**Background**

We sell desktop laboratory machines under our own brand and have them built under contract. Each has one geared axis driven by a pinion. We need a NEMA 17 stepper motor with an adapter plate that fits it to our existing panel. Service shops also use the bare motor on standard NEMA 17 mounts.

**Goals**

- 1.8° a step, two phases.
- Holding torque 0.48 N·m without time limit, 0.55 N·m for short spells.
- 0.12 N·m at 1,500 r/min.
- 10,000 h of bearing life at that speed.
- No more than 360 g with the adapter.
- 50,000 a year, at about US$9 ex works.

**Constraints**

- Driver: 24 V DC, two bridges regulating up to 1.5 A each. Both phases together may lose 11.4 W, measured cold.
- Shaft: round, 5 mm (0 to -0.012), 20 mm from the motor's face. It carries 20 N across its tip, or 52 N across it 15 mm from the tip, and 10 N along it.
- Bare motor face: four M3 threads on a 31 mm square, pilot 22 mm (0 to -0.05) and 2 mm high.
- The adapter's front lies flat on our panel. M4 screws with 7 mm heads enter from the motor's side. Seen from the shaft's tip with the connector up, the threads lie 25 mm right of the axis, 25 mm left at 10 mm above and below it, and 31.5 mm left.
- The motor must slide 0.4 mm to each side to set the gear mesh.
- Room behind the panel: 75 mm wide, 60 mm high, 48 mm deep.
- The harness has a keyed six-way plug at 2.5 mm pitch. It enters from the front, parallel to the shaft.
- Dry indoor use at 25 °C. Winding insulation to class B (130 °C). Plastics around live parts to UL 94 V-0.

# The design

**Torque inside a 42 mm square**

The step angle and the torque settle the kind of motor. A can-stack motor with a magnet rotor is cheap, but 1.8° would need far more magnet poles than a rotor this small can carry. A plain reluctance rotor can have fine teeth, but no magnet adds to its flux. I take the hybrid: two toothed steel cores with an axial magnet between them. Four steps make one tooth pitch, so the rotor has 360 / (4 × 1.8) = 50 teeth.

Eight stator poles stand 45° apart, which is 6.25 rotor pitches, so neighbouring poles sit a quarter pitch apart and alternate between the phases. Each has six teeth at 7.1°, a little under the rotor's 7.2°, to soften the detent.

The room would allow a 28 mm stack: 28 + 17 for the caps + 3 for the adapter = 48 mm. I reckon the stator at 6 g per millimetre and the rotor cores at 3.5 g, so the extra 6 mm would take the product from about 318 g to 375 g, over the limit. I stay at 22 mm, 44 sheets of 0.5 mm M400-50A, and get the torque from a small air gap of 0.05 mm instead.

Flux must not choke on its way. The poles are 4.5 mm wide and the yoke is 2.1 mm thick at its flats. The backs of the pole shoes leave webs of 1.3 and 0.9 mm behind the tooth gaps.

Each pole gets 52 turns of 0.355 mm wire, whose thin grade 1 enamel keeps it within 0.4 mm. A phase is four coils in series: 4 × 52 × 67 mm = 13.9 m, or 2.46 Ω. Both phases then lose 2 × 1.5² × 2.46 = 11.1 W at 1.5 A and 7.7 W at 1.25 A.

**How much current it can hold for good**

I estimate 7 K/W from case to room with a plastic adapter in still air, and 2.3 K/W from winding to case. An aluminium adapter leads more heat to the panel, but I don't know how well the panel cools, so I reckon with the same figures. At 1.5 A the winding would reach 25 + 11.1 × 9.3 = 128 °C with the loss of cold copper. Copper that hot resists 40% more, so the loss would climb to 15.5 W and the winding past 25 + 15.5 × 9.3 = 169 °C. That breaks class B. At 1.25 A the loss grows to about 10.7 W hot, and the winding settles at 25 + 10.7 × 9.3 = 125 °C or below. So 1.25 A is the continuous setting, and 1.5 A is for short spells. The driver must end these by itself and fall back to 1.25 A, or the winding burns out. The brief doesn't say that it can, so I must ask the buyer. The time is to be found by test, and until both are settled the driver's limit stays at 1.25 A. The case can near 25 + 10.7 × 7 = 100 °C and would burn a hand, so a hot-surface label sits in a shallow recess in the rear cap's back, for whoever opens the machine.

An adapter moulded in PA6-GF30 would come out finished in one shot and cost less, but it holds the heat in. At 1.25 A it would leave the winding only 5 K under class B, and at 1.2 A the hot motor would fall short of its holding torque. So the adapter is aluminium. Cut from plate, it would need its slots, bore and countersinks machined and deburred; die-cast in the caps' A380, it needs only trimming and tumbling.

**Keeping a gap of 0.05 mm open**

The caps could register on the outside of the stack, but then the error between outside and bore would eat into the gap. Instead each cap has a 25.994 mm spigot that enters the stator's honed 26 H6 bore. The bearing pocket is turned in the same chucking as the spigot. At worst the spigot fit takes 0.0135 mm, the axis error 0.009 and the outer ring's fit 0.010. I allow about 0.013 for bearing clearance and load. That is 0.046 of 0.050 mm, which is thin, so these fits must be gauged. The runout of the bearings' rings isn't in this sum and can use up the rest: a normal inner ring may run 0.005 mm off centre. Bearings of closer runout have to be specified and the sum done again with them. The rotor is ground to 25.9 h6 while it runs on its own journals.

The bearings are shielded 625s with their middles 29.1 mm apart. The 52 N load acts 9.5 mm ahead of the front one and puts 52 × 38.6 / 29.1 = 69 N on it. With 30 N of thrust the equivalent load is about 87 N. A rating near 1.1 kN then gives some 22,000 h at 1,500 r/min. Plain bushes would need running clearance out of a gap that has none to give.

A wave washer behind the rear bearing presses the rotor forward with 20 N, twice the rated thrust, so the rotor stays seated under load from either side. A shim picked between 0.1 and 1.2 mm takes up the scatter of stack and caps. The inner rings stop on shoulders of the shaft 24.1 mm apart, so the rotor's sheets and magnet don't add to that scatter.

The shaft is stainless 303. A magnetic steel shaft would join the two cores and short-circuit the magnet. Its weakest section is the 4.6 mm undercut under the front bearing's rear end: 17 N × 27.1 mm over 9.6 mm³ gives 48 MPa of bending. The torque of 0.55 N·m adds 550 / 19.2 = 29 MPa of shear. Together that is √(48² + 3 × 29²) = 69 MPa before notch effect. The undercut's 0.2 mm radius raises that at most about 2.3 times, to 159 MPa, and 303 bears some 240 MPa in endless reversed bending.

**Caps, screws and the panel**

The caps are die-cast in A380 and turned where they fit something. Zinc would cast as well, but it would turn some 47 g of caps into about 115 g and break the mass limit. Four M3 × 32 screws run from the rear cap into the front cap and reach 4 mm into it. The same holes are tapped right through, so they also serve as the NEMA 17 threads. The tie screws end 4.5 mm behind the face, and the adapter's screws reach 3.6 mm in.

The adapter is a separate plate, because the bare motor must keep its standard face. It is 3 mm thick, so the 2 mm pilot stays below its front, and its screw heads lie 0.6 mm deep. Both let it lie flat on the panel. The slots are 6.5 × 4.5 mm. An M4 screw could move 1.25 mm each way in them, but a 7 mm head at 25 mm from the axis stands only 25 - 3.5 - 21 = 0.5 mm from the motor's side. The head sets the limit.

**Bringing the plug in from the front**

A header behind the motor would face the wrong way and add depth. I stand a small board upright at the rear of the stack, and let the header reach forward over the stack's top under a hood 8.8 mm high. That uses height, where there is room.

The rear insulator carries the board on two posts. Two arms beside the header pass a pull on the plug to the stack, and two ribs of the rear cap, 0.15 mm behind the board, take the push. The hood needs no screw: a lip hooks behind the stack, the rear cap's tab closes its back, and the header keeps it from lifting. Insulators and hood are PA6 V0. The insulators need a heat-stabilised grade.

**Making and closing it**

At 50,000 a year the sheets come from progressive dies, with half-sheared dimples that lock them into stacks. The plastics are moulded. A needle winds each phase in place from one unbroken wire and turns the other way on every second pole of the phase, so only four wire ends need soldering.

The cores go onto the shaft's knurl from the rear, with the magnet between them. Pins in their index holes hold them half a tooth pitch, 3.6°, apart. Resin fills the tooth gaps before grinding. The motor is built upward from the rear cap: shim, washer, stator, rotor, front cap, tie screws, and last the label. The magnet is magnetised only in the closed motor, so the rotor goes in without being pulled against the bore. The motor is replaced whole in service; the adapter comes off with four screws.

**What the brief gets**

- Step of 1.8° and two phases: met.
- Holding torque: not shown yet, as my estimates barely reach the limits. At 1.2 A I reckon 0.49 N·m cold but 0.475 hot, just short of 0.48. The aluminium adapter lets the continuous setting rise to 1.25 A, which gives 0.475 + 0.05 × 0.075 / 0.3 = 0.49 N·m hot. At 1.5 A I estimate 0.55 hot, for spells whose length is still to be found and which the driver must be able to end by itself. Both hot torques and the winding's heat on the panel have to be measured. If a torque falls short, the stack must grow within the mass limit and the winding be reckoned anew.
- 0.12 N·m at 1,500 r/min: I expect to miss it. The torque constant is 0.48 / (√2 × 1.2) = 0.28 N·m/A, so at 157 rad/s the windings generate 44 V against a 24 V supply. My estimate is 0.05 N·m, to be measured. Fewer turns would help, but half the turns would need 2.5 A, which the driver can't give. I must ask the buyer: may the driver's supply rise above those 44 V, or will 0.05 N·m do?
- Bearing life: 22,000 h of fatigue life by calculation. How long the grease lasts in a case near 100 °C is to be tested.
- Shaft loads: met by calculation in the shaft, with 159 of 240 MPa at the notch, and 20 N of preload against 10 N of thrust. In the adapter, 20 N × 20 mm over 34 mm³ gives about 12 MPa across the bore, which aluminium with a yield of some 160 MPa bears near 100 °C without creep; in plastic, the creep would have to be tested.
- Loss at 1.5 A: to be tested. I calculate 11.1 W, and 2 × 1.5² × 2.46 × (0.355 / 0.351)² = 11.3 W for wire at the thin end of its tolerance. Wire of 0.35 mm would stand right at the limit of 11.4 W and exceed it at its thin end. The links between the coils and to the board, some 0.14 m a phase, add about 0.1 W and use up what is left, so the wire needs a closer tolerance.
- Class B: to be tested. 125 °C is an estimate for 1.25 A that counts on no help from the panel, and it leaves 5 K. The iron's loss at speed isn't in it and must be added. The insulators' ageing at such heat needs proof.
- V-0 around live parts: to be tested. The plastics are PA6 V0, but the grade must keep that rating in walls of 0.6 mm.
- Mass: met, about 318 g against 360.
- Room: met, 65.5 mm wide, 52.3 high and 42 deep behind the panel.
- Motor face, shaft, plug, flat front and panel threads: met as drawn, with M3 on 31 mm, a pilot of 21.98 × 2 mm, a shaft of 4.988 to 5 mm that stands out 20 mm, six keyed ways at 2.5 mm, and slots centred on the panel's threads.
- Sideways shift: met, 0.5 mm each way, as long as the panel's threads, the screw heads and the motor's painted sides together stray by no more than 0.1 mm.
- Price: not costed yet, which must be done before release. The cast caps, die-locked sheets and in-place winding serve it; the aluminium adapter works against it.

The weak spots are the torque at speed, the 0.004 mm left in the air gap at worst before the bearings' runout, and the 5 K that my estimate leaves the winding under class B.

The model below has no remedy for the torque at speed yet. I won't release it until the open sums and tests above are done, the time limit for 1.5 A has been found and the buyer has answered on speed and on the driver's cutback.

design.py (build123d, millimetres) builds the pieces and their assembly, and ends with product, the parts list, where each made piece names the folder of its shop programs. Its other words: bodies: what moves as one, the first standing still; joins: how the copies of a body hold; joints: a tree, each at 0 in the pose drawn; flexible: thin and springy; cables: drawn only; order: each copy with the way it comes from, and how far; show: about six seconds of the product at work; stands: false if it is held, hung or bolted down; mounted: what a wall, door or bench holds; set: formed after fitting; in_place: wound, tied or threaded where it sits; carries: the load of its use; yearly: how many are made in a year; spec: the ratings, loads, sizes and flows of such a product; drives: what moves each axis; tools: tool points with their payload; tolerances: datums, sizes and fits that matter, by piece. Part 1 of 2:

FILE: design.py
"""Two-phase hybrid stepping motor, 42 mm frame, 1.8 degrees a step, on a slotted adapter plate."""
import functools
import math

from build123d import *


# NEMA 17 face and body; places along the shaft count from the mounting face toward the rear
FRAME = 42
CORNER_D = 54  # the circle that cuts the frame's corners
CORNER_BLEND = 1.5
SCREW_SQUARE = 31  # NEMA 17
SCREW_D = 3
SCREW_PITCH = 0.5
PILOT_D = 21.98  # NEMA 17: 22, 0 to -0.05
PILOT_H = 2
SHAFT_D = 5
OUTPUT_D = 4.994  # NEMA 17: 5, 0 to -0.012
SHAFT_OUT = 20
CAP_L = 8.5
SHEET = 0.5
STATOR_SHEETS = 44  # the die gauges the strip and adds or drops a sheet, which holds the stack within 0.25
STACK_L = STATOR_SHEETS * SHEET
STACK_END = CAP_L + STACK_L
BODY_L = STACK_END + CAP_L
MIDDLE = BODY_L / 2

# Stator sheet
POLES = 8
POLE_PITCH = 360 / POLES
BORE_D = 26  # honed to H6
POLE_W = 4.5
YOKE = 18.9  # from the axis to the yoke's inner flats
SHOE = 14.5  # from the axis to the backs of the pole shoes, which leaves webs of 1.3 and 0.9 behind the tooth gaps
NEEDLE_W = 1.55  # opening of a winding slot
SLOT_CORNER = 0.3
POLE_TEETH = 6
POLE_TOOTH_PITCH = 7.1  # a little under the rotor's, to soften the detent
POLE_GAP_W = 1
POLE_GAP_DEEP = 0.7
TIE_HOLE_D = 3.4
DIMPLE_D = 2  # half-sheared pegs that lock sheet to sheet
DIMPLE_H = 0.25
DIMPLE_TIGHT = 0.02
STATOR_DIMPLE_R = 22.5
STATOR_DIMPLE_ANGLE = 12  # to each side of a tie hole

# Rotor
AIR_GAP = 0.05
ROTOR_D = BORE_D - 2 * AIR_GAP
ROTOR_TEETH = 50
ROTOR_GAP_W = 1
ROTOR_GAP_DEEP = 0.9
CORE_SHEETS = 17  # each core is gauged in the die like the stator's stack, within 0.25
CORE_L = CORE_SHEETS * SHEET
CORE_TWIST = 180 / ROTOR_TEETH  # half a tooth pitch
ROTOR_DIMPLES = 5
ROTOR_DIMPLE_R = 7.5
INDEX_D = 2  # two holes in each core take the pins of the press tool, which clock it
INDEX_R = 10
MAGNET_D = 23
MAGNET_BORE = 7.5  # clears the knurl's crests
MAGNET_T = 1.2
ROTOR_L = 2 * CORE_L + MAGNET_T
RESIN_D = 25.7
KNURL_D = 7  # the seat under the knurl, whose crests are not drawn
CORE_BORE = 6.95  # 0.05 tight on the knurl

# Ball bearings 625, their wave washer and its shim
BEARING_D = 16
BEARING_W = 5
INNER_RING_D = 8.5
SHIELD_BORE = 9.1
SHIELD_D = 13.4
WAVE_OD = 15.6
WAVE_ID = 12.8
WAVE_T = 0.2
WAVE_HIGH = 0.9  # fitted; 1.88 free, so it presses with 20 N
SHIM_OD = 15.8  # DIN 988, 10 x 16 d12
SHIM_ID = 10
SHIM_T = 0.5  # picked from 0.1 to 1.2 by the gauged stack and rotor; stack, bearings, shoulders and caps stray by -0.35 to +0.6

# Places along the rotor: it runs 0.4 behind the front spigot and 1 before the rear one, which it clears with the wave washer flat
BEARING_SEAT = 2
BEARING_SPAN = 24.1  # between the shaft's shoulders, whatever the sheets and the magnet measure
ROTOR_AT = 10.1
ROTOR_END = ROTOR_AT + ROTOR_L
WASHER_AT = BEARING_SEAT + BEARING_SPAN + 2 * BEARING_W

# Shaft
SHAFT_END = WASHER_AT + 0.5
SHAFT_L = SHAFT_OUT + SHAFT_END
SHAFT_CHAMFER = 0.4
JOURNAL_D = 5.004  # k5 under the bearings
SHAFT_COLLAR_D = 8  # stops the front core and the front bearing
CORE_GUIDE_D = 6.9  # stops the rear bearing, and leads the cores to the knurl
UNDERCUT_W = 1  # at each shoulder
UNDERCUT_DEEP = 0.2
CENTRE_D = 1.6  # centre hole in the rear end

# Places along the shaft, from its rear end
REAR_SHOULDER = SHAFT_END - WASHER_AT + BEARING_W
KNURL_FROM = SHAFT_END - ROTOR_END
CORE_SHOULDER = SHAFT_END - ROTOR_AT
FRONT_SHOULDER = REAR_SHOULDER + BEARING_SPAN
JOURNAL_TO = FRONT_SHOULDER + BEARING_W

# Both caps
STOCK = 0.3  # on the castings' turned faces
OUTER_DRAFT = 1.5
INNER_DRAFT = 3
ROOM = 19.3  # from the axis to the flats of the coils' room
ROOM_CORNER = 2
CAST_FILLET = 0.8
SPIGOT_D = 25.994  # centres the cap in the stator's bore
SPIGOT_H = 1.2  # its cylinder bears on two sheets
SPIGOT_LEAD = 0.2
SPIGOT_RELIEF = 0.2
SPIGOT_BORE = 22
POCKET_D = 16.005  # centres the sliding outer ring within 0.01
POCKET_MOUTH = 7.5  # from the outer face
LEAD_IN = 0.3

# Front cap
RING_D = 33.5
RING_DEEP = 0.6
RING_BANK = 0.8  # width of its sloping rim
PILOT_RUN_OUT = 0.2  # the pilot is turned this far below the mounting face
PILOT_CHAMFER = 0.4
PILOT_NOSE = 0.8  # the chamfer's length
SHAFT_HOLE_D = 7
SHAFT_HOLE_MOUTH_D = 7.6
FRONT_FLOOR = 2.4
RELIEF_D = 13  # clears the bearing's inner ring and shield
RELIEF_FLOOR = 0.5
THREAD_MOUTH_D = 3.4

# Rear cap
REAR_FLOOR = 1.7
REAR_HOLE_D = 8
SHIM_SEAT = BODY_L - WASHER_AT - WAVE_HIGH - SHIM_T
CORED_HOLE_D = 3.2  # for a tie screw, at its narrow end
HEAD_RECESS_D = 6.2
HEAD_RECESS_DEEP = 2.5
HEAD_BOSS_D = 8.6
HEAD_BOSS_H = 3.6
NOTCH_W = 20.6  # lets the board and its arms out
TAB_T = 1.2
RIB_W = 2  # two ribs back the board against the plug's push; they enter the hood with 0.5 to spare a side
RIB_X = 8.9
RIB_LOW = 22.2
RIB_TOP = 28.6
RIB_PLAY = 0.15  # to the board's back
TIE_L = 32  # ends 4.5 short of the mounting face

# Hot-surface label, sunk in the rear cap's back between the bearing and the lower tie screws
LABEL_W = 20
LABEL_H = 10
LABEL_T = 0.1
LABEL_Y = -13.3  # its middle, from the axis
LABEL_SUNK = 0.2
LABEL_PLAY = 0.2

# Bands of the fits, under and over the sizes as drawn
SPIGOT_BAND = [-0.008, 0.006]  # never over the stator's bore
POCKET_BAND = [-0.005, 0.007]  # never under the bearing's outer ring
JOURNAL_BAND = [-0.003, 0.002]  # 5 k5
OUTPUT_BAND = [-0.006, 0.006]
SPIGOT_ZONE = 0.018  # for its axis about the pocket's; both are turned in one chucking

# Insulators
LINER = 0.68
LINER_PLAY = 0.05
LINER_DRAFT = 0.5
SLEEVE_L = STACK_L / 2 - 0.25
SLEEVE_BACK = 19.7  # from the axis to a sleeve's back, across the slot's corner
COLLAR = 18.9  # from the axis to the collar's outer flats
COLLAR_BORE = 28.2
COLLAR_H = 3.8
SADDLE_H = 0.6
SADDLE_R = 0.5
FLANGE = 14.8  # from the axis to the face that the start lead lies against
FLANGE_CHAMFER = 1.2
WIRE_PEG_D = 1
WIRE_PEG_R = 18.9
WIRE_PEG_H = 1.2
PEG_RIB_W = 1.4
PEG_RIB_DEEP = 1.2
POST_D = 2.6
POST_X = 7.8
POST_Y = 19.2
POST_H = 4.5
ARM_X = 9.5  # two arms carry the board beside the header, past its pins, and bear the plug's pull on the stack's face
ARM_W = 1.3
ARM_TOP = 27.5
BOARD_PEG_D = 1.3
PEG_HEAD_D = 2.4  # heat-staked over the board
PEG_HEAD_H = 0.6

# Coils: 52 turns of 67 mm in eight nested layers; four coils in series give 2.5 ohms a phase
WIRE_D = 0.355  # bought enamelled, grade 1, class 155; the enamel is not drawn
WIRE_OD = 0.4  # over the enamel
TURNS = 52
LANES = 7  # side by side between the flange and the rim; each layer lies in the grooves of the last
LAYER_PITCH = round(WIRE_OD * math.cos(math.radians(30)), 3)  # in the slots; over the pole's ends the layers cross, a whole wire apart
COIL_STAND = LINER_PLAY + LINER + 0.1 + WIRE_OD / 2  # from the iron to the nearest wire's middle, over the liner's draft
FIRST_LANE = YOKE - COIL_STAND - (LANES - 1) * WIRE_OD  # from the axis to the first turn; the others lie outward of it
COIL_HALF_W = POLE_W / 2 + COIL_STAND
COIL_HALF_L = STACK_L / 2 + SADDLE_H + WIRE_OD / 2
START_HALF_W = COIL_HALF_W + 0.9  # the start lead lies on the shoe's back, one lane inward of the turns
COIL_BEND = 0.75
COIL_BLEND = 0.04
CLIMB_OUT = 0.1  # of a lane; a turn that climbs to the next layer leans toward the flange or the rim
LEAD_H = 2.8  # the leads end this far behind the stack

# Hood
HOOD_W = 22
HOOD_H = 8.8
HOOD_L = 13.3
HOOD_WALL = 0.6
HOOD_DRAFT = 0.5
HOOD_LIP_W = 11.6  # hooks behind the stack, between the board's posts
HOOD_LIP_H = 1.2
HOOD_LIP_T = 0.8
HOOD_PLAY = 0.3  # to the stack's face, the arms and the header
HOOD_LIP_AT = BODY_L - TAB_T - STACK_END - HOOD_PLAY  # from the hood's back to the lip's face

# Header: six ways at 2.5, Molex Mini-Lock 53375 pattern
PINS = 6
PIN_PITCH = 2.5
PIN_W = 0.64
PIN_OUT = 7  # from the board to the tips
PIN_TAIL = 1.8  # cropped after soldering, 1 clear of the tab
PIN_Y = 25.4  # above the axis
HEADER_W = 17.4
HEADER_H = 6.5
HEADER_L = 9
HEADER_WALL = 0.8
HEADER_BASE = 2.5
HEADER_LEAD = 0.3
HEADER_LOW = FRAME / 2 + HOOD_WALL + HOOD_PLAY
LATCH_W = 11
HORN_W = 2.2
HORN_H = 2
HORN_L = 3.3

# Board
BOARD_W = 20.2
BOARD_T = 1
BOARD_LOW = 15.5
BOARD_TOP = 28.6
BOARD_CHAMFER = 2
BOARD_AT = STACK_END + POST_H
BOARD_HOLE_D = 1.5
PIN_HOLE_D = 1
PAD_PITCH = 3
PAD_Y = 18.4
GROOVE_W = 1.1
GROOVE_DEEP = 1.1
PAD_XS = [(k - 1.5) * PAD_PITCH for k in range(4)]

# Adapter plate
PLATE_W = 65.5
PLATE_H = 45
PLATE_T = 3
PLATE_SHIFT = -3.25  # its middle, from the axis
PLATE_END_H = 12  # the straight part of each end
PLATE_SLANT = 30
PLATE_CORNER_R = 5
PLATE_END_R = 8
PLATE_EDGE_R = 0.7
PLATE_DRAFT = 1
PLATE_BORE = 22.2
BORE_EDGE_R = 0.9
SLOT_L = 6.5
SLOT_W = 4.5  # clears M4
SLOT_EDGE_R = 0.3
SLOTS = [(-25, 10), (-25, -10), (-31.5, 0), (25, 0)]
SINK_D = 6.3
SINK_HOLE_D = 3.4
SINK_DEEP = 0.6  # to the screws' heads
PANEL_AT = (-17, 0)  # sunk panel for the part number
PANEL_SIZE = (4, 15)
PANEL_DEEP = 0.3
EJECTOR_D = 4
EJECTOR_DEEP = 0.1
EJECTORS = [(-24, 0)] + [(x, side * y) for x, y in ((-24, 18.5), (-8, 15.5), (8, 15.5), (23, 9.5)) for side in (1, -1)]

# Plate screws: ISO 14581 M3 x 6, six-lobe T10
FLAT_HEAD_D = 5.5
FLAT_HEAD_H = 1.65
FLAT_SCREW_L = 6

AXIS_H = PLATE_H / 2
UP = (Align.CENTER, Align.CENTER, Align.MIN)
DOWN = (Align.CENTER, Align.CENTER, Align.MAX)


def slope(degrees):
    return math.tan(math.radians(degrees))


def polar(radius, degrees):
    return radius * math.cos(math.radians(degrees)), radius * math.sin(math.radians(degrees))


def turned(point, degrees):
    cos, sin = polar(1, degrees)
    return point[0] * cos - point[1] * sin, point[0] * sin + point[1] * cos


def ring(*corners):
    """Half section for a revolve about Z; a corner is (radius, z), or (radius, z, its rounding)."""
    with BuildSketch(Plane.XZ) as section:
        Polygon(*[corner[:2] for corner in corners], align=None)
        for r, z, rounding in (corner for corner in corners if len(corner) > 2):
            fillet(vertices().sort_by_distance((r, z))[0], rounding)
    return section.sketch


def upright(part):
    """The faces that run along Z, which take the draft."""
    return [f for f in part.faces() if abs(f.normal_at().Z) < 1e-6]


SCREWS = [(x * SCREW_SQUARE / 2, y * SCREW_SQUARE / 2) for x, y in ((1, 1), (-1, 1), (-1, -1), (1, -1))]
SLOT_ANGLES = [(k + 0.5) * POLE_PITCH for k in range(POLES)]
PEG_ANGLES = [a for a in SLOT_ANGLES if abs(a - 90) > POLE_PITCH]  # the board's posts stand at the two upper corners
POLE_GAP_ANGLES = [k * POLE_PITCH + (n - (POLE_TEETH - 2) / 2) * POLE_TOOTH_PITCH for k in range(POLES) for n in range(POLE_TEETH - 1)]
ROTOR_GAP_ANGLES = [k * 360 / ROTOR_TEETH for k in range(ROTOR_TEETH)]
STATOR_DIMPLES = [polar(STATOR_DIMPLE_R, 45 + 90 * k + side * STATOR_DIMPLE_ANGLE) for k in range(4) for side in (1, -1)]
CORE_DIMPLES = [polar(ROTOR_DIMPLE_R, k * 360 / ROTOR_DIMPLES) for k in range(ROTOR_DIMPLES)]
INDEX_HOLES = [(0, INDEX_R), (0, -INDEX_R)]
POSTS = [(POST_X, POST_Y), (-POST_X, POST_Y)]
PIN_XS = [(k - (PINS - 1) / 2) * PIN_PITCH for k in range(PINS)]


def frame_outline():
    with BuildSketch() as outline:
        Rectangle(FRAME, FRAME)
        Circle(CORNER_D / 2, mode=Mode.INTERSECT)
        fillet(outline.vertices(), CORNER_BLEND)
    return outline.sketch


def slot_corners(inset=0, back=None):
    """One side of the winding slot that lies on +X, from the shoe to the slot's far corner; back cuts that corner off."""
    cos, sin = polar(1, POLE_PITCH / 2)
    shoe, side, yoke = SHOE + inset, POLE_W / 2 + inset, YOKE - inset
    corners = [(shoe, (shoe * sin - side) / cos), turned((yoke, -side), POLE_PITCH / 2)]
    return corners + [(back, (yoke - back * cos) / sin) if back else (yoke / cos, 0)]


def both_sides(corners):
    return [(x, -y) for x, y in corners if y] + corners[::-1]


# ---------------------------------------------------------------- stator

@functools.cache
def stator_outline():
    with BuildSketch() as slot:
        Polygon(*both_sides(slot_corners()), align=None)
        fillet(slot.vertices(), SLOT_CORNER)
        with Locations((BORE_D / 2, 0)):
            Rectangle(4, NEEDLE_W)
    with BuildSketch() as outline:
        add(frame_outline())
        Circle(BORE_D / 2, mode=Mode.SUBTRACT)
        with PolarLocations(0, POLES, SLOT_ANGLES[0]):
            add(slot.sketch, mode=Mode.SUBTRACT)
        with Locations(*[Location(polar(BORE_D / 2, a), a) for a in POLE_GAP_ANGLES]):
            SlotOverall(2 * POLE_GAP_DEEP, POLE_GAP_W, mode=Mode.SUBTRACT)
        with Locations(*SCREWS):
            Circle(TIE_HOLE_D / 2, mode=Mode.SUBTRACT)
    return outline.sketch


def dimpled_sheet(outline, dimples):
    """A sheet with a pit below and a peg above at each dimple."""
    with BuildPart() as sheet:
        extrude(outline, SHEET)
        with Locations(*dimples):
            Cylinder((DIMPLE_D + DIMPLE_TIGHT) / 2, SHEET + DIMPLE_H, align=UP)
            Cylinder(DIMPLE_D / 2, DIMPLE_H, align=UP, mode=Mode.SUBTRACT)
    return sheet.part


def end_sheet(outline, dimples):
    """The last sheet of a stack: holes take its neighbour's pegs, so the stack ends flat."""
    with BuildPart() as sheet:
        extrude(outline, SHEET)
        with Locations(*dimples):
            Hole(DIMPLE_D / 2)
    return sheet.part


def make_stator_lamination():
    return dimpled_sheet(stator_outline(), STATOR_DIMPLES)


def make_stator_end_lamination():
    return end_sheet(stator_outline(), STATOR_DIMPLES)


def slot_prisms(inset, back, corner=0):
    """The eight slots, drawn in by inset and tapering from the stack's face (z = 0) into the stack."""
    with BuildPart() as prism:
        with BuildSketch(Plane.XY.offset(-SLEEVE_L)) as section:
            Polygon(*both_sides(slot_corners(inset, back)), align=None)
            if corner:
                fillet(section.vertices(), corner)
        extrude(amount=SLEEVE_L)
        draft(upright(prism.part), Plane.XY, -LINER_DRAFT)
    return [prism.part.rotate(Axis.Z, angle) for angle in SLOT_ANGLES]


def sleeve_bodies():
    return slot_prisms(LINER_PLAY, SLEEVE_BACK, SLOT_CORNER)


@functools.cache
def insulator():
    """Eight sleeves that line the slots, under a collar with a coil seat on each pole."""
    inset = LINER_PLAY + LINER
    half_saddle, tip = POLE_W / 2 + inset, NEEDLE_W / 2
    with BuildPart() as part:
        with BuildSketch() as collar:
            RegularPolygon(COLLAR, POLES, major_radius=False, rotation=POLE_PITCH / 2)
            fillet(collar.vertices(), ROOM_CORNER)
            Circle(COLLAR_BORE / 2, mode=Mode.SUBTRACT)
        extrude(amount=COLLAR_H)
        draft(upright(part.part), Plane.XY, LINER_DRAFT)
        add(sleeve_bodies())
        # windows for the wire
        add(slot_prisms(inset, SLEEVE_BACK - LINER), mode=Mode.SUBTRACT)
        with BuildSketch():
            with PolarLocations(0, POLES, SLOT_ANGLES[0]):
                Polygon(*both_sides(slot_corners(inset, SLEEVE_BACK - LINER)), align=None)
        extrude(amount=COLLAR_H, mode=Mode.SUBTRACT)
        # a rounded saddle over each pole's end, between the flange and the rim
        for k in range(POLES):
            with BuildSketch(Plane.YZ.rotated((0, 0, k * POLE_PITCH)).offset(FLANGE)):
                with Locations((0, COLLAR_H / 2)):
                    Rectangle(2 * half_saddle + 2, COLLAR_H)
                RectangleRounded(2 * half_saddle, 2 * SADDLE_H, SADDLE_R, mode=Mode.SUBTRACT)
            extrude(amount=YOKE - inset - FLANGE, mode=Mode.SUBTRACT)
        # the needle's way, flared between the flanges
        flare = tip + (COLLAR_H - FLANGE_CHAMFER + SLEEVE_L) * slope(LINER_DRAFT)
        way = [(tip, -SLEEVE_L), (flare, COLLAR_H - FLANGE_CHAMFER), (flare + FLANGE_CHAMFER, COLLAR_H)]
        for angle in SLOT_ANGLES:
            with BuildSketch(Plane.YZ.rotated((0, 0, angle)).offset(BORE_D / 2)):
                Polygon(*way, *[(-y, z) for y, z in way[::-1]], align=None)
            extrude(amount=3, mode=Mode.SUBTRACT)
    return part.part


def make_front_insulator():
    with BuildPart() as part:
        add(insulator())
    return part.part


def rear_moulding(peg_h):
    """The rear insulator, with the board's pegs standing peg_h over the board's back."""
    with BuildPart() as part:
        add(insulator())
        # pegs that the links from coil to coil run round; each rises from a rib in its sleeve's back
        with BuildSketch(Plane.XY.offset(-SLEEVE_L)):
            with Locations(*[Location(polar(WIRE_PEG_R, a), a) for a in PEG_ANGLES]):
                with Locations((-PEG_RIB_W / 2, 0)):
                    Rectangle(PEG_RIB_DEEP, PEG_RIB_W, align=(Align.MIN, Align.CENTER))
        extrude(amount=SLEEVE_L + COLLAR_H, taper=LINER_DRAFT)
        with Locations(*[(*polar(WIRE_PEG_R, a), COLLAR_H) for a in PEG_ANGLES]):
            Cylinder(WIRE_PEG_D / 2, WIRE_PEG_H, align=UP)
        # two posts carry the board
        with Locations(*POSTS):
            Cone(POST_D / 2, POST_D / 2 - POST_H * slope(1), POST_H, align=UP)
            Cylinder(BOARD_PEG_D / 2, POST_H + BOARD_T + peg_h, align=UP)
        # an arm runs out past each post, from the rim over the slanting pole
        rim = (YOKE - LINER_PLAY - LINER + 0.1) * math.sqrt(2)
        inner, outer = ARM_X - ARM_W / 2, ARM_X + ARM_W / 2
        with BuildSketch() as arms:
            Polygon((POST_X, rim - POST_X), (outer, rim - outer), (outer, ARM_TOP), (inner, ARM_TOP), (inner, POST_Y), (POST_X, POST_Y), align=None)
            fillet(arms.vertices().group_by(Axis.Y)[-1], 0.5)
            mirror(about=Plane.YZ)
        extrude(amount=POST_H, taper=LINER_DRAFT)
    return part.part


def make_rear_insulator():
    with BuildPart() as part:
        add(rear_moulding(PEG_HEAD_H))
        with Locations(*[(*at, POST_H + BOARD_T) for at in POSTS]):
            Cylinder(PEG_HEAD_D / 2, PEG_HEAD_H, align=UP)
    return part.part


def coil_passes():
    """Lane, place across the pole and layer of each pass through a slot: half a lane on from the last, and a layer up at the flange and the rim."""
    passes, per_layer = [(-1, START_HALF_W, 0)], 2 * LANES - 1
    for k in range(2 * TURNS - 1):
        layer, step = divmod(k, per_layer)
        passes.append(((per_layer - 1 - step if layer % 2 else step) / 2, (1 if k % 2 else -1) * (COIL_HALF_W + layer * LAYER_PITCH), layer))
    return passes


def coil_legs():
    """The start lead's tip, then each straight leg as the corner where it ends and that corner's radius. X runs along the pole, Z along the shaft."""
    passes, rear = coil_passes(), STACK_L / 2 + LEAD_H
    legs = [(-WIRE_OD, START_HALF_W, rear, 0)]
    for (lane, y, layer), (next_lane, next_y, next_layer) in zip(passes, passes[1:]):
        z = math.copysign(COIL_HALF_L + (layer + next_layer) / 2 * WIRE_OD, -y)
        over = (lane + next_lane) / 2 if lane >= 0 else lane
        if layer != next_layer:
            over += CLIMB_OUT if lane else -CLIMB_OUT
        legs += [(lane * WIRE_OD, y, z, COIL_BEND + layer * LAYER_PITCH), (over * WIRE_OD, next_y, z, COIL_BEND + next_layer * LAYER_PITCH)]
    return legs + [(next_lane * WIRE_OD, next_y, rear, 0)]


def coil_path():
    """Straight legs and quarter turns; each quarter turn slants over to the next leg's lane, between two short blends."""
    tip, *legs = coil_legs()
    edges, last = [], Vector(tip[:3])
    for (x, y, z, radius), (next_x, next_y, next_z, _) in zip(legs, legs[1:]):
        corner, step = Vector(x, y, z), Vector(next_x - x, 0, 0)
        way_in, way_out = (corner - last).normalized(), Vector(0, next_y - y, next_z - z).normalized()
        start, end = corner - way_in * radius, corner + way_out * radius + step
        first, second = start + way_in * COIL_BLEND, end - way_out * COIL_BLEND
        # the blends turn the wire into the slant, and two equal arcs join them
        turn, slant = 2 * math.atan(COIL_BLEND / radius), step / (radius * math.pi / 2 - 4 * COIL_BLEND)
        way_a, way_b = ((p * math.cos(turn) + q * math.sin(turn) + slant).normalized() for p, q in ((way_in, way_out), (way_out, way_in)))
        a, b = first + way_a * COIL_BLEND, second - way_b * COIL_BLEND
        chord, both = b - a, way_a + way_b
        tangent = chord.dot(chord) / (chord.dot(both) + math.sqrt(chord.dot(both) ** 2 + (4 - both.dot(both)) * chord.dot(chord)))
        near, far = a + way_a * tangent, b - way_b * tangent
        middle = (near + far) / 2
        arcs = [(start, way_in, a), (a, way_a, middle), (middle, far - near, b), (b, way_b, end)]
        edges += [Edge.make_line(last, start), *[Edge.make_tangent_arc(*arc) for arc in arcs]]
        last = end
    return Wire([*edges, Edge.make_line(last, legs[-1][:3])])


@functools.cache
def winding():
    path = coil_path()
    with BuildPart() as coil:
        with BuildSketch(Plane(path @ 0, z_dir=path % 0)):
            Circle(WIRE_D / 2)
        sweep(path=path)
    return coil.part


def make_coil():
    with BuildPart() as coil:
        add(winding())
    return coil.part


def make_reverse_coil():
    """Wound the other way round, for every second pole of a phase."""
    with BuildPart() as coil:
        mirror(winding(), about=Plane.XZ)
    return coil.part


# ---------------------------------------------------------------- rotor

def rotor_gaps():
    with BuildSketch() as gaps:
        with PolarLocations(ROTOR_D / 2, ROTOR_TEETH):
            SlotOverall(2 * ROTOR_GAP_DEEP, ROTOR_GAP_W)
    return gaps.sketch


@functools.cache
def rotor_outline():
    with BuildSketch() as outline:
        Circle(ROTOR_D / 2)
        add(rotor_gaps(), mode=Mode.SUBTRACT)
        Circle(CORE_BORE / 2, mode=Mode.SUBTRACT)
        with Locations(*INDEX_HOLES):
            Circle(INDEX_D / 2, mode=Mode.SUBTRACT)
    return outline.sketch


def make_rotor_lamination():
    return dimpled_sheet(rotor_outline(), CORE_DIMPLES)


def make_rotor_end_lamination():
    return end_sheet(rotor_outline(), CORE_DIMPLES)


def make_magnet():
    with BuildPart() as magnet:
        Cylinder(MAGNET_D / 2, MAGNET_T)
        Hole(MAGNET_BORE / 2)
        fillet(magnet.edges().filter_by(GeomType.CIRCLE), 0.2)
    return magnet.part


def make_rotor_resin():
    """Fills the tooth gaps of both cores and shuts the magnet in."""
    with BuildPart() as resin:
        Cylinder(RESIN_D / 2, MAGNET_T)
        Hole(MAGNET_D / 2)
        for start, twist in ((MAGNET_T / 2, 0), (-ROTOR_L / 2, CORE_TWIST)):
            with BuildSketch(Plane.XY.offset(start)):
                add(rotor_gaps(), rotation=twist)
                Circle(RESIN_D / 2, mode=Mode.INTERSECT)
            extrude(amount=CORE_L)
    return resin.part


def undercut(diameter, shoulder, way):
    """Corners of the undercut at the foot of a shoulder, from the shoulder on; way is +1 where the seat lies beyond it."""
    root = diameter / 2 - UNDERCUT_DEEP
    return [(root, shoulder, UNDERCUT_DEEP), (root, shoulder + way * UNDERCUT_W / 2), (diameter / 2, shoulder + way * UNDERCUT_W)]


def make_shaft():
    """From its rear end: a journal, the cores' guide and knurl, the collar, a journal and the output end."""
    journal, guide, knurl, collar, output = JOURNAL_D / 2, CORE_GUIDE_D / 2, KNURL_D / 2, SHAFT_COLLAR_D / 2, OUTPUT_D / 2
    with BuildPart() as shaft:
        revolve(ring((0, 0), (journal, 0), *undercut(JOURNAL_D, REAR_SHOULDER, -1)[::-1],
                     (guide - LEAD_IN, REAR_SHOULDER), (guide, REAR_SHOULDER + LEAD_IN), (guide, KNURL_FROM - LEAD_IN), (knurl, KNURL_FROM),
                     *undercut(KNURL_D, CORE_SHOULDER, -1)[::-1], (collar, CORE_SHOULDER), (collar, FRONT_SHOULDER), *undercut(JOURNAL_D, FRONT_SHOULDER, 1),
                     (journal, JOURNAL_TO), (output, JOURNAL_TO + LEAD_IN), (output, SHAFT_L), (0, SHAFT_L)))
        rims = shaft.edges().filter_by(GeomType.CIRCLE).sort_by(Axis.Z)
        chamfer([rims[0], rims[-1]], SHAFT_CHAMFER)
        Cone(CENTRE_D / 2, 0, CENTRE_D / 2 / slope(30), align=UP, mode=Mode.SUBTRACT)
    return shaft.part


def make_bearing_inner():
    with BuildPart() as inner:
        Cylinder(INNER_RING_D / 2, BEARING_W, align=UP)
        Hole(SHAFT_D / 2)
        chamfer(inner.edges().filter_by(GeomType.CIRCLE).sort_by(SortBy.RADIUS)[:2], 0.2)
    return inner.part


def make_bearing_outer():
    """The outer ring, with its two shields."""
    with BuildPart() as outer:
        Cylinder(BEARING_D / 2, BEARING_W, align=UP)
        chamfer(outer.edges().filter_by(GeomType.CIRCLE), 0.3)
        Hole(SHIELD_BORE / 2)
        with Locations((0, 0, 0), (0, 0, BEARING_W)):
            Cylinder(SHIELD_D / 2, 0.4, mode=Mode.SUBTRACT)
    return outer.part


def wave_edge(radius):
    wave = (WAVE_HIGH - WAVE_T) / 2
    return Edge.make_spline([(*polar(radius, a), wave + polar(wave, 3 * a)[0]) for a in range(0, 360, 10)], periodic=True)


def make_wave_washer():
    with BuildPart() as washer:
        extrude(Face.make_surface_from_curves(wave_edge(WAVE_ID / 2), wave_edge(WAVE_OD / 2)), amount=WAVE_T, dir=(0, 0, 1))
    return washer.part


def make_shim():
    with BuildPart() as shim:
        Cylinder(SHIM_OD / 2, SHIM_T, align=UP)
        Hole(SHIM_ID / 2)
    return shim.part


# ---------------------------------------------------------------- caps: z runs from the outer face toward the stack

def coil_room(floor):
    """The octagonal hollow round the bearing boss, as cast."""
    boss = SPIGOT_D / 2 + STOCK
    top = CAP_L + SPIGOT_H + STOCK
    with BuildPart() as room:
        with BuildSketch(Plane.XY.offset(floor)) as section:
            RegularPolygon(ROOM, POLES, major_radius=False, rotation=POLE_PITCH / 2)
            fillet(section.vertices(), ROOM_CORNER)
            Circle(boss, mode=Mode.SUBTRACT)
        extrude(amount=top - floor)
        draft(upright(room.part), Plane.XY.offset(CAP_L + STOCK), -INNER_DRAFT)
        fillet(room.edges().group_by(Axis.Z)[0], CAST_FILLET)
    return room.part


def cap_block(face):
    """The cap's outside as cast, with the stock on its rim and spigot."""
    with BuildPart() as block:
        with BuildSketch(Plane.XY.offset(face)):
            add(frame_outline())
        extrude(amount=CAP_L + STOCK - face)
        draft(upright(block.part), Plane.XY.offset(CAP_L), -OUTER_DRAFT)
        with Locations((0, 0, CAP_L)):
            Cylinder(SPIGOT_D / 2 + 2 * STOCK, SPIGOT_H + STOCK, align=UP)
    return block.part


def cored_pocket(seat):
    """Steps of the cast hollow in the bearing boss, from the spigot's end down to the bearing's seat."""
    top, lean = CAP_L + SPIGOT_H + STOCK, slope(INNER_DRAFT)
    wide, pocket = SPIGOT_BORE / 2, POCKET_D / 2 - STOCK
    return [(0, top), (wide, top), (wide - 0.4, POCKET_MOUTH, CAST_FILLET), (pocket, POCKET_MOUTH), (pocket - (POCKET_MOUTH - seat) * lean, seat + STOCK, 0.5)]


def bored_pocket(seat):
    """The bearing's pocket, with its lead-in."""
    pocket = POCKET_D / 2
    return ring((0, POCKET_MOUTH), (pocket + LEAD_IN, POCKET_MOUTH), (pocket, POCKET_MOUTH - LEAD_IN), (pocket, seat), (0, seat))


def rim_cut():
    """What the lathe takes off the rim and the spigot."""
    r, top, low = SPIGOT_D / 2, CAP_L + SPIGOT_H, CAP_L - SPIGOT_RELIEF
    return ring((0, top), (r - SPIGOT_LEAD, top), (r, top - SPIGOT_LEAD), (r, low), (r + 2, low), (r + 2, CAP_L), (CORNER_D, CAP_L), (CORNER_D, top + 1), (0, top + 1))


@functools.cache
def front_casting():
    pilot, hole, relief = PILOT_D / 2 + STOCK, SHAFT_HOLE_D / 2 - STOCK, RELIEF_D / 2
    with BuildPart() as cap:
        add(cap_block(-STOCK))
        add(coil_room(FRONT_FLOOR), mode=Mode.SUBTRACT)
        revolve(ring((0, -PILOT_H), (pilot, -PILOT_H), (pilot + 1, RING_DEEP + 1), (0, RING_DEEP + 1)))
        # the sunk ring between the pilot and the mounting face
        root, rim = pilot + (PILOT_H + RING_DEEP) * slope(INNER_DRAFT), RING_D / 2
        revolve(ring((pilot, -PILOT_H), (root, RING_DEEP, 0.5), (rim - RING_BANK, RING_DEEP, 0.5), (rim + RING_BANK, -RING_DEEP), (rim + RING_BANK, -PILOT_H)), mode=Mode.SUBTRACT)
        steps = [(relief, BEARING_SEAT + STOCK), (relief - 0.3, RELIEF_FLOOR, CAST_FILLET), (hole, RELIEF_FLOOR), (hole - 0.3, -PILOT_H)]
        revolve(ring(*cored_pocket(BEARING_SEAT), *steps, (0, -PILOT_H)), mode=Mode.SUBTRACT)
    return cap.part


def make_front_cap():
    r = PILOT_D / 2
    with BuildPart() as cap:
        add(front_casting())
        # stack side: rim, spigot, bearing pocket and the shaft's opening, in one chucking
        revolve(rim_cut(), mode=Mode.SUBTRACT)
        revolve(bored_pocket(BEARING_SEAT), mode=Mode.SUBTRACT)
        with Locations(Plane.YX.offset(PILOT_H)):
            CounterSinkHole(SHAFT_HOLE_D / 2, SHAFT_HOLE_MOUTH_D / 2, CAP_L, 90)
        # NEMA 17 mounting face and pilot
        revolve(ring((r - PILOT_CHAMFER, -PILOT_H), (r, PILOT_NOSE - PILOT_H), (r, PILOT_RUN_OUT), (r + 2, PILOT_RUN_OUT), (r + 2, 0), (CORNER_D, 0), (CORNER_D, -PILOT_H)), mode=Mode.SUBTRACT)
        # M3 right through: plate screws from the front, tie screws from the rear
        with Locations(Plane.XY.offset(CAP_L), Plane.YX):
            with Locations(*SCREWS):
                CounterSinkHole(SCREW_D / 2, THREAD_MOUTH_D / 2, CAP_L, 90)
    return cap.part


def board_notch():
    """The gap in the rear cap's upper wall, from the tab up, as cast."""
    with BuildPart() as notch:
        with BuildSketch(Plane.XY.offset(REAR_FLOOR)):
            with Locations((0, BOARD_LOW)):
                Rectangle(NOTCH_W, FRAME / 2, align=(Align.CENTER, Align.MIN))
        extrude(amount=CAP_L)
        draft(upright(notch.part), Plane.XY.offset(REAR_FLOOR), -INNER_DRAFT)
    return notch.part


def board_tab():
    """Closes the hood's back."""
    with BuildPart() as tab:
        with BuildSketch() as outline:
            with Locations((0, ROOM)):
                Rectangle(HOOD_W, FRAME / 2 + HOOD_H - ROOM, align=(Align.CENTER, Align.MIN))
            fillet(outline.vertices().group_by(Axis.Y)[-1], 0.5)
        extrude(amount=TAB_T)
        draft(upright(tab.part), Plane.XY.offset(TAB_T), -INNER_DRAFT)
    return tab.part


def hood_room():
    """The room over the tab, up to the rim; its lower face is the hood's seat."""
    with BuildPart() as room:
        with BuildSketch(Plane.XY.offset(TAB_T)):
            with Locations((0, FRAME / 2)):
                Rectangle(HOOD_W, 2 * HOOD_H, align=(Align.CENTER, Align.MIN))
        extrude(amount=CAP_L)
        draft(upright(room.part), Plane.XY.offset(TAB_T), -OUTER_DRAFT)
    return room.part


@functools.cache
def rear_casting():
    hole, recess, tie, lean = REAR_HOLE_D / 2 - STOCK, HEAD_RECESS_D / 2, CORED_HOLE_D / 2, slope(INNER_DRAFT)
    with BuildPart() as room:
        add(coil_room(REAR_FLOOR))
        with Locations(*SCREWS):
            Cone(HEAD_BOSS_D / 2 + HEAD_BOSS_H * lean, HEAD_BOSS_D / 2, HEAD_BOSS_H, align=UP, mode=Mode.SUBTRACT)
    with BuildPart() as ribs:
        with BuildSketch(Plane.XY.offset(TAB_T)):
            with Locations((RIB_X, RIB_LOW), (-RIB_X, RIB_LOW)):
                Rectangle(RIB_W, RIB_TOP - RIB_LOW, align=(Align.CENTER, Align.MIN))
        extrude(amount=BODY_L - BOARD_AT - BOARD_T - TAB_T - RIB_PLAY, taper=INNER_DRAFT)
        chamfer(ribs.edges().group_by(Axis.Z)[-1], LEAD_IN)
    with BuildPart() as cap:
        add(cap_block(0))
        fillet(cap.faces().sort_by(Axis.Z)[0].edges(), 0.4)
        add(board_tab())
        with Locations((0, ROOM, TAB_T)):
            Box(HOOD_W, FRAME / 2 - ROOM, CAP_L + STOCK - TAB_T, align=(Align.CENTER, Align.MIN, Align.MIN))
        add(hood_room(), mode=Mode.SUBTRACT)
        add(room.part, mode=Mode.SUBTRACT)
        add(board_notch(), mode=Mode.SUBTRACT)
        add(ribs.part)
        revolve(ring(*cored_pocket(SHIM_SEAT), (hole, SHIM_SEAT + STOCK), (hole - 0.2, 0), (0, 0)), mode=Mode.SUBTRACT)
        # cored recesses and holes for the tie screws
        through = CAP_L + STOCK - HEAD_RECESS_DEEP
        with Locations(*SCREWS):
            Cone(recess + HEAD_RECESS_DEEP * lean, recess, HEAD_RECESS_DEEP, align=UP, mode=Mode.SUBTRACT)
            with Locations((0, 0, HEAD_RECESS_DEEP)):
                Cone(tie + through * lean, tie, through, align=UP, mode=Mode.SUBTRACT)
        # shallow seat for the hot-surface label
        with Locations((0, LABEL_Y)):
            Box(LABEL_W + 2 * LABEL_PLAY, LABEL_H + 2 * LABEL_PLAY, LABEL_SUNK, align=UP, mode=Mode.SUBTRACT)
    return cap.part


def make_rear_cap():
    with BuildPart() as cap:
        add(rear_casting())
        # rim, spigot and bearing pocket, in one chucking
        revolve(rim_cut(), mode=Mode.SUBTRACT)
        revolve(bored_pocket(SHIM_SEAT), mode=Mode.SUBTRACT)
        Hole(REAR_HOLE_D / 2)
    return cap.part


def make_warning_label():
    with BuildPart() as label:
        Box(LABEL_W, LABEL_H, LABEL_T, align=UP)
    return label.part


def make_tie_screw():
    """ISO 7045 M3 x 32, pan head with a cross recess."""
    r = SCREW_D / 2
    with BuildPart() as screw:
        with BuildSketch(Plane.XZ):
            with BuildLine():
                Polyline((1.6, 2.4), (0, 2.4), (0, -TIE_L), (r - 0.35, -TIE_L), (r, 0.35 - TIE_L), (r, 0), (2.8, 0), (2.8, 1.05))
                RadiusArc((2.8, 1.05), (1.6, 2.4), -1.5)
            make_face()
        revolve()
        with BuildSketch(Plane.XY.offset(2.4)):
            Rectangle(3, 0.8)
            Rectangle(0.8, 3)
        extrude(amount=-1.4, mode=Mode.SUBTRACT)
    return screw.part


# ---------------------------------------------------------------- connector: x across, y up from the axis, z toward the shaft's tip

def hood_tube(inset):
    """The hood's outside (inset 0) or inside, from its back at z = 0."""
    with BuildPart() as tube:
        with BuildSketch():
            with Locations((0, (FRAME + HOOD_H) / 2)):
                RectangleRounded(HOOD_W - 2 * inset, HOOD_H - 2 * inset, 0.2 if inset else 0.4)
        extrude(amount=HOOD_L, taper=HOOD_DRAFT)
    return tube.part


def hood_gap():
    """The floor is open from wall to wall behind the lip, where the board comes up, and further on at both sides, for the arms."""
    half, arm = HOOD_W / 2 - HOOD_WALL, ARM_X - ARM_W / 2 - HOOD_PLAY
    with BuildPart() as gap:
        with BuildSketch():
            with Locations((0, FRAME / 2)):
                Rectangle(2 * half, 2 * HOOD_LIP_H + 2)
        extrude(amount=HOOD_LIP_AT - HOOD_LIP_T, taper=HOOD_DRAFT)
        with BuildSketch():
            with Locations(*[(side * (half + arm) / 2, FRAME / 2) for side in (1, -1)]):
                Rectangle(half - arm, 2 * HOOD_LIP_H + 2)
        extrude(amount=HOOD_LIP_AT + 2 * HOOD_PLAY, taper=HOOD_DRAFT)
    return gap.part


def make_hood():
    with BuildPart() as hood:
        add(hood_tube(0))
        with Locations((0, FRAME / 2 - HOOD_LIP_H, HOOD_LIP_AT)):
            Box(HOOD_LIP_W, HOOD_LIP_H + HOOD_WALL / 2, HOOD_LIP_T, align=(Align.CENTER, Align.MIN, Align.MAX))
        add(hood_tube(HOOD_WALL), mode=Mode.SUBTRACT)
        add(hood_gap(), mode=Mode.SUBTRACT)
    return hood.part


def make_header_housing():
    """From the board's face."""
    top, middle = HEADER_LOW + HEADER_H, HEADER_LOW + HEADER_H / 2
    with BuildSketch() as socket:
        with Locations((0, middle)):
            RectangleRounded(HEADER_W - 2 * HEADER_WALL, HEADER_H - 2 * HEADER_WALL, 0.4)
    with BuildPart() as housing:
        with Locations((0, middle)):
            Box(HEADER_W, HEADER_H, HEADER_L, align=UP)
        extrude(Pos(0, 0, HEADER_BASE) * socket.sketch, HEADER_L - HEADER_BASE, mode=Mode.SUBTRACT)
        chamfer(housing.faces().sort_by(Axis.Z)[-1].inner_wires()[0].edges(), HEADER_LEAD)
        # the lower corners run on as two horns, which guide and key the plug
        with BuildSketch(Plane.XY.offset(HEADER_L - HEADER_LEAD)):
            with Locations(*[(side * (HEADER_W - HORN_W) / 2, HEADER_LOW + HORN_H / 2) for side in (1, -1)]):
                Rectangle(HORN_W, HORN_H)
        extrude(amount=HORN_L + HEADER_LEAD)
        fillet(housing.edges().group_by(Axis.Z)[-1], 0.6)
        extrude(Pos(0, 0, HEADER_BASE) * socket.sketch, HEADER_L + HORN_L, mode=Mode.SUBTRACT)
        # step for the plug's latch
        with Locations((0, top, HEADER_L)):
            Box(LATCH_W, HEADER_WALL, 3, align=DOWN, mode=Mode.SUBTRACT)
        with Locations(*[(x, PIN_Y) for x in PIN_XS]):
            Box(PIN_W, PIN_W, HEADER_BASE, align=UP, mode=Mode.SUBTRACT)
    return housing.part


def make_header_pin():
    with BuildPart() as pin:
        with Locations((0, 0, -PIN_TAIL)):
            Box(PIN_W, PIN_W, PIN_TAIL + PIN_OUT, align=UP)
        chamfer(pin.edges().group_by(Axis.Z)[-1] + pin.edges().group_by(Axis.Z)[0], 0.2)
    return pin.part


def make_board():
    with BuildPart() as board:
        with BuildSketch() as outline:
            with Locations((0, BOARD_LOW)):
                Rectangle(BOARD_W, BOARD_TOP - BOARD_LOW, align=(Align.CENTER, Align.MIN))
            chamfer(outline.vertices().group_by(Axis.Y)[0], BOARD_CHAMFER)
            # grooves that guide the four ends of the windings
            with Locations(*[(x, BOARD_LOW) for x in PAD_XS]):
                SlotOverall(2 * GROOVE_DEEP, GROOVE_W, rotation=90, mode=Mode.SUBTRACT)
        extrude(amount=BOARD_T)
        with Locations(*POSTS):
            Hole(BOARD_HOLE_D / 2)
        with Locations(*[(x, PIN_Y) for x in PIN_XS]):
            Hole(PIN_HOLE_D / 2)
    return board.part


# ---------------------------------------------------------------- adapter plate: z from the motor's face toward the shaft's tip

def make_adapter_plate():
    end, cut = PLATE_W / 2, (PLATE_H - PLATE_END_H) / 2 * slope(PLATE_SLANT)
    half = [(end - cut, -PLATE_H / 2), (end, -PLATE_END_H / 2), (end, PLATE_END_H / 2), (end - cut, PLATE_H / 2)]
    with BuildPart() as plate:
        with BuildSketch() as outline:
            with Locations((PLATE_SHIFT, 0)):
                Polygon(*half, *[(-x, -y) for x, y in half], align=None)
            fillet([v for v in outline.vertices() if abs(v.Y) > PLATE_END_H], PLATE_CORNER_R)
            fillet([v for v in outline.vertices() if abs(v.Y) < PLATE_END_H], PLATE_END_R)
            Circle(PLATE_BORE / 2, mode=Mode.SUBTRACT)  # on the NEMA 17 pilot
        extrude(amount=PLATE_T)
        draft(upright(plate.part), Plane.XY, PLATE_DRAFT)
        fillet(plate.faces().sort_by(Axis.Z)[-1].outer_wire().edges(), PLATE_EDGE_R)
        fillet(plate.faces().sort_by(Axis.Z)[-1].inner_wires()[0].edges(), BORE_EDGE_R)
        # slots to shift the motor in its machine
        with BuildSketch():
            with Locations(*SLOTS):
                SlotOverall(SLOT_L, SLOT_W)
        extrude(amount=PLATE_T, mode=Mode.SUBTRACT)
        fillet(plate.edges(Select.LAST).group_by(Axis.Z)[-1], SLOT_EDGE_R)
        # sunk countersinks; the cone meets the screw head's
        cone_top = PLATE_T - SINK_DEEP - FLAT_HEAD_H + (SINK_D - SCREW_D) / 2
        sink = ring((0, 0), (SINK_HOLE_D / 2, 0), (SINK_HOLE_D / 2, cone_top - (SINK_D - SINK_HOLE_D) / 2), (SINK_D / 2, cone_top), (SINK_D / 2 + 0.05, PLATE_T), (0, PLATE_T))
        with BuildPart(mode=Mode.PRIVATE) as countersink:
            revolve(sink)
        with Locations(*SCREWS):
            add(countersink.part, mode=Mode.SUBTRACT)
        fillet(plate.edges(Select.LAST).group_by(Axis.Z)[-1], SLOT_EDGE_R)
        with Locations(Plane.XY.offset(PLATE_T)):
            with Locations(PANEL_AT):
                Box(*PANEL_SIZE, PANEL_DEEP, align=DOWN, mode=Mode.SUBTRACT)
            with Locations(*EJECTORS):
                Cylinder(EJECTOR_D / 2, EJECTOR_DEEP, align=DOWN, mode=Mode.SUBTRACT)
    return plate.part


def make_plate_screw():
    r, head = SCREW_D / 2, FLAT_HEAD_D / 2
    with BuildPart() as screw:
        revolve(ring((0, 0), (head, 0), (head, head - r - FLAT_HEAD_H), (r, -FLAT_HEAD_H), (r, 0.3 - FLAT_SCREW_L), (r - 0.3, -FLAT_SCREW_L), (0, -FLAT_SCREW_L)))
        with BuildSketch() as lobes:
            Circle(1.4)
            with PolarLocations(1.55, 6):
                Circle(0.55, mode=Mode.SUBTRACT)
            fillet(lobes.vertices(), 0.15)
        extrude(amount=-0.9, mode=Mode.SUBTRACT)
    return screw.part


# ---------------------------------------------------------------- assembly

def to_front(y, turn=0):
    """On the axis at y, with the piece's Z toward the shaft's tip and its Y up."""
    return Location((0, y, AXIS_H), (90, 0, turn))


def to_rear(y, turn=0):
    """On the axis at y, with the piece's Z toward the rear and its Y up."""
    return Location((0, y, AXIS_H), (-90, 0, 180 + turn))

MAGNET_AT = ROTOR_AT + ROTOR_L / 2
BEARINGS = [BEARING_SEAT, WASHER_AT - BEARING_W]
PLAIN_POLES, REVERSE_POLES = (2, 3, 6, 7), (0, 1, 4, 5)  # pole 0 is at the top; even poles are phase A, odd ones phase B

if __name__ == "__main__":
    stator_sheet, rotor_sheet, rotor_end = make_stator_lamination(), make_rotor_lamination(), make_rotor_end_lamination()
    coil, reverse_coil, inner, outer = make_coil(), make_reverse_coil(), make_bearing_inner(), make_bearing_outer()
    pin, tie_screw, plate_screw = make_header_pin(), make_tie_screw(), make_plate_screw()
    cores = [(ROTOR_AT + CORE_L, 0), (ROTOR_END, CORE_TWIST)]  # rear face and turn of each
    assembly = Compound(children=[
        to_rear(0) * make_front_cap(),  # Front cap-1
        *[to_front(STACK_END - k * SHEET) * stator_sheet for k in range(STATOR_SHEETS - 1)],  # Stator lamination
        to_front(CAP_L + SHEET) * make_stator_end_lamination(),  # Stator end lamination-1
        to_front(CAP_L) * make_front_insulator(),  # Front insulator-1
        to_rear(STACK_END) * make_rear_insulator(),  # Rear insulator-1
        *[to_rear(MIDDLE, 90 + k * POLE_PITCH) * Pos(FIRST_LANE, 0, 0) * coil for k in PLAIN_POLES],  # Coil
        *[to_rear(MIDDLE, 90 + k * POLE_PITCH) * Pos(FIRST_LANE, 0, 0) * reverse_coil for k in REVERSE_POLES],  # Reverse coil
        to_front(BOARD_AT + BOARD_T) * make_board(),  # Board-1
        to_front(BOARD_AT) * make_header_housing(),  # Header housing-1
        *[to_front(BOARD_AT) * Pos(x, PIN_Y) * pin for x in PIN_XS],  # Header pin
        to_front(BODY_L - TAB_T) * make_hood(),  # Hood-1
        to_front(SHAFT_END) * make_shaft(),  # Shaft-1
        *[to_front(y - k * SHEET, twist) * rotor_sheet for y, twist in cores for k in range(CORE_SHEETS - 1)],  # Rotor lamination
        *[to_front(y - CORE_L + SHEET, twist) * rotor_end for y, twist in cores],  # Rotor end lamination
        to_front(MAGNET_AT) * make_magnet(),  # Magnet-1
        to_front(MAGNET_AT) * make_rotor_resin(),  # Rotor resin-1
        *[to_rear(y) * inner for y in BEARINGS],  # Bearing inner ring
        *[to_rear(y) * outer for y in BEARINGS],  # Bearing outer ring
        to_rear(WASHER_AT) * make_wave_washer(),  # Wave washer-1
        to_rear(WASHER_AT + WAVE_HIGH) * make_shim(),  # Shim-1
        to_front(BODY_L) * make_rear_cap(),  # Rear cap-1
        to_rear(BODY_L - LABEL_SUNK) * Pos(0, LABEL_Y) * make_warning_label(),  # Warning label-1
        *[to_rear(BODY_L - HEAD_RECESS_DEEP) * Pos(*at) * tie_screw for at in SCREWS],  # Tie screw
        to_front(0) * make_adapter_plate(),  # Adapter plate-1
        *[to_front(SINK_DEEP - PLATE_T) * Pos(*at) * plate_screw for at in SCREWS],  # Plate screw
    ])


def copies(name, first, last):
    return [f"{name}-{n}" for n in range(first, last + 1)]


def chain(names, how):
    return [[a, b, how] for a, b in zip(names, names[1:])]


def put(name, way, travel):
    return {"put": name if isinstance(name, list) else [name], "from": way, "travel": travel}


def stacked(group, sheets):
    """Sheet on sheet, as they leave the die."""
    return {"group": group, "steps": [{"put": sheets[:1]}, *[put(sheet, FRONT, 2) for sheet in sheets[1:]]]}


def behind_stack(x, y, z):
    """A point given in the rear insulator's frame."""
    return list((to_rear(STACK_END) * Pos(x, y, z)).position)


def on_pole(pole, x, y, height):
    """A point given along and across a pole."""
    return (*turned((x, y), 90 + pole * POLE_PITCH), height)


def lead(pole, end):
    """The tip of a coil's start (0) or finish (-1) lead."""
    x, y, *_ = coil_legs()[end]
    return on_pole(pole, FIRST_LANE + x, -y if pole in REVERSE_POLES else y, LEAD_H)


def round_peg(pole, height):
    """A taut wire's way round the outside of the peg that follows a pole."""
    outside = WIRE_PEG_R + (WIRE_PEG_D + WIRE_OD) / 2
    return [on_pole(pole + 0.5, *spot, height) for spot in ((outside - 0.5, -1.2), (outside, 0), (outside - 0.5, 1.2))]


def link(pole):
    """From the finish of one coil, round the pegs and in along the slot, to the start of the phase's next coil."""
    height, to = LEVELS[pole % 2], pole + 2
    way = [spot for k in (pole, pole + 1) if k for spot in round_peg(k, height)][:-1]  # a post stands in the first peg's place
    way += [on_pole(to - 0.5, WIRE_PEG_R - 0.6, 1, height), on_pole(to - 0.5, FIRST_LANE + 1.5, 0, height)]
    if to in PLAIN_POLES:  # along the flange to the pole's far side
        way.append(on_pole(to, FIRST_LANE - WIRE_OD, -START_HALF_W, height))
    return wire(lead(pole, FINISH), *way, end=lead(to, START))


def knee(tip, toward):
    """Where a wire that rises from a lead has bent over toward its next point."""
    step = Vector(toward[0] - tip[0], toward[1] - tip[1]).normalized() * (toward[2] - tip[2])
    return tip[0] + step.X, tip[1] + step.Y, toward[2]


def to_pad(number):
    """Through the board's groove, round its edge and flat onto the pad on its back."""
    x, groove, back, bend = -PAD_XS[number - 1], BOARD_LOW + WIRE_D / 2, POST_H + BOARD_T + WIRE_D / 2, 3 * WIRE_D
    return [(x, groove, back - bend), (x, groove + bend, back), (x, PAD_Y, back)]


def wire(start, *way, end=None, pad=None):
    """Enamelled wire that leaves a lead toward the rear, and ends on another lead or on a pad."""
    points = [start, *([knee(start, way[0])] if way else []), *way, *(to_pad(pad) if pad else [knee(end, way[-1]), end])]
    at = [Vector(behind_stack(*p)) for p in points]
    ways = [REAR, *[list(((b - a).normalized() + (c - b).normalized()).normalized()) for a, b, c in zip(at, at[1:], at[2:])], FRONT]
    if pad:
        ways[-3:] = REAR, UPWARD, UPWARD
    return {"d": WIRE_D, "finish": "copper", "through": [["frame", list(p), heading] for p, heading in zip(at, ways)]}


def fit(diameter, z, band, **more):
    """A round face about the piece's own axis, and the band of its size."""
    return {"at": [0, 0, z], "d": diameter, "size": band, **more}


FRONT, REAR, UPWARD = [0, -1, 0], [0, 1, 0], [0, 0, 1]
START, FINISH = 0, -1
LEVELS = LEVEL_A, LEVEL_B = COLLAR_H + WIRE_OD / 2, COLLAR_H + 1.5 * WIRE_OD  # the two phases' links lie one over the other
STATOR = copies("Stator lamination", 1, STATOR_SHEETS - 1) + ["Stator end lamination-1"]
CORES = [copies("Rotor lamination", n * (CORE_SHEETS - 1) + 1, (n + 1) * (CORE_SHEETS - 1)) + [f"Rotor end lamination-{n + 1}"] for n in (0, 1)]
COILS = [f"Coil-{PLAIN_POLES.index(k) + 1}" if k in PLAIN_POLES else f"Reverse coil-{REVERSE_POLES.index(k) + 1}" for k in range(POLES)]
HEADER_PINS = copies("Header pin", 1, PINS)
HEADER = "wire-to-board header, 6 ways at 2.5 mm, straight, keyed, 3 A 250 V (Molex Mini-Lock 53375-0610)"
TIP = [0, -SHAFT_OUT, AXIS_H]

product = {
    "name": "NEMA 17 hybrid stepper motor with adapter plate",
    "yearly": 50000,
    "pieces": {
        "Front cap": {"folder": "front_cap", "material": "aluminium A380", "finish": "aluminium"},
        "Rear cap": {"folder": "rear_cap", "material": "aluminium A380", "finish": "aluminium"},
        # The sheets are honed, ground and painted as finished stacks, the stator on its outside only; the steps are listed by sheet
        "Stator lamination": {"folder": "stator_lamination", "material": "electrical steel M400-50A", "finish": "black paint"},
        "Stator end lamination": {"folder": "stator_end_lamination", "material": "electrical steel M400-50A", "finish": "black paint"},
        "Front insulator": {"folder": "front_insulator", "material": "PA6 V0", "finish": "white plastic"},
        "Rear insulator": {"folder": "rear_insulator", "material": "PA6 V0", "finish": "white plastic", "set": True},
        # A needle winds each phase in place from one unbroken wire
        "Coil": {"folder": "coil", "material": "copper", "finish": "copper", "flexible": True},
        "Reverse coil": {"folder": "reverse_coil", "material": "copper", "finish": "copper", "flexible": True},
        "Board": {"folder": "board", "material": "FR4", "finish": "green"},
        "Hood": {"folder": "hood", "material": "PA6 V0", "finish": "black plastic"},
        "Shaft": {"folder": "shaft", "material": "stainless steel 303", "finish": "stainless steel"},
        "Rotor lamination": {"folder": "rotor_lamination", "material": "electrical steel M400-50A", "finish": "bright steel"},
        "Rotor end lamination": {"folder": "rotor_end_lamination", "material": "electrical steel M400-50A", "finish": "bright steel"},
        "Adapter plate": {"folder": "adapter_plate", "material": "aluminium A380", "finish": "aluminium"},
        # Ground to size by its supplier, bought unmagnetised and magnetised in the closed motor
        "Magnet": {"bought": "ring magnet 23 x 7.5 x 1.2, magnetised along, neodymium N38SH, 150 C", "material": "neodymium magnet", "finish": "nickel", "grams": 3.3},
        # Bought as a liquid and cured on the rotor
        "Rotor resin": {"bought": "epoxy potting resin, green, 155 C", "material": "epoxy resin", "finish": "#1fa080 plastic", "grams": 1},
        # Both bearings are shielded and have C3 clearance, part of which the k5 journals take up
        "Bearing inner ring": {"bought": "BEARING 625"},
        "Bearing outer ring": {"bought": "BEARING 625"},
        "Wave washer": {"bought": "wave spring washer for bearing 625, 15.6 x 12.8 x 0.2, 20 N", "material": "spring steel", "finish": "bright steel", "grams": 0.1, "flexible": True},
        "Shim": {"bought": "shim ring DIN 988 10 x 16 x 0.5", "material": "steel", "finish": "bright steel", "grams": 0.5},
        "Warning label": {"bought": "hot-surface warning label, self-adhesive polyester, 20 x 10, 150 C", "material": "polyester", "finish": "#ffd100 plastic", "grams": 0.03},
        "Header housing": {"bought": HEADER, "material": "PA6 V0", "finish": "#efe6e0 plastic", "grams": 0.7},
        "Header pin": {"bought": HEADER, "material": "brass, tinned", "finish": "tin", "grams": 0.03},
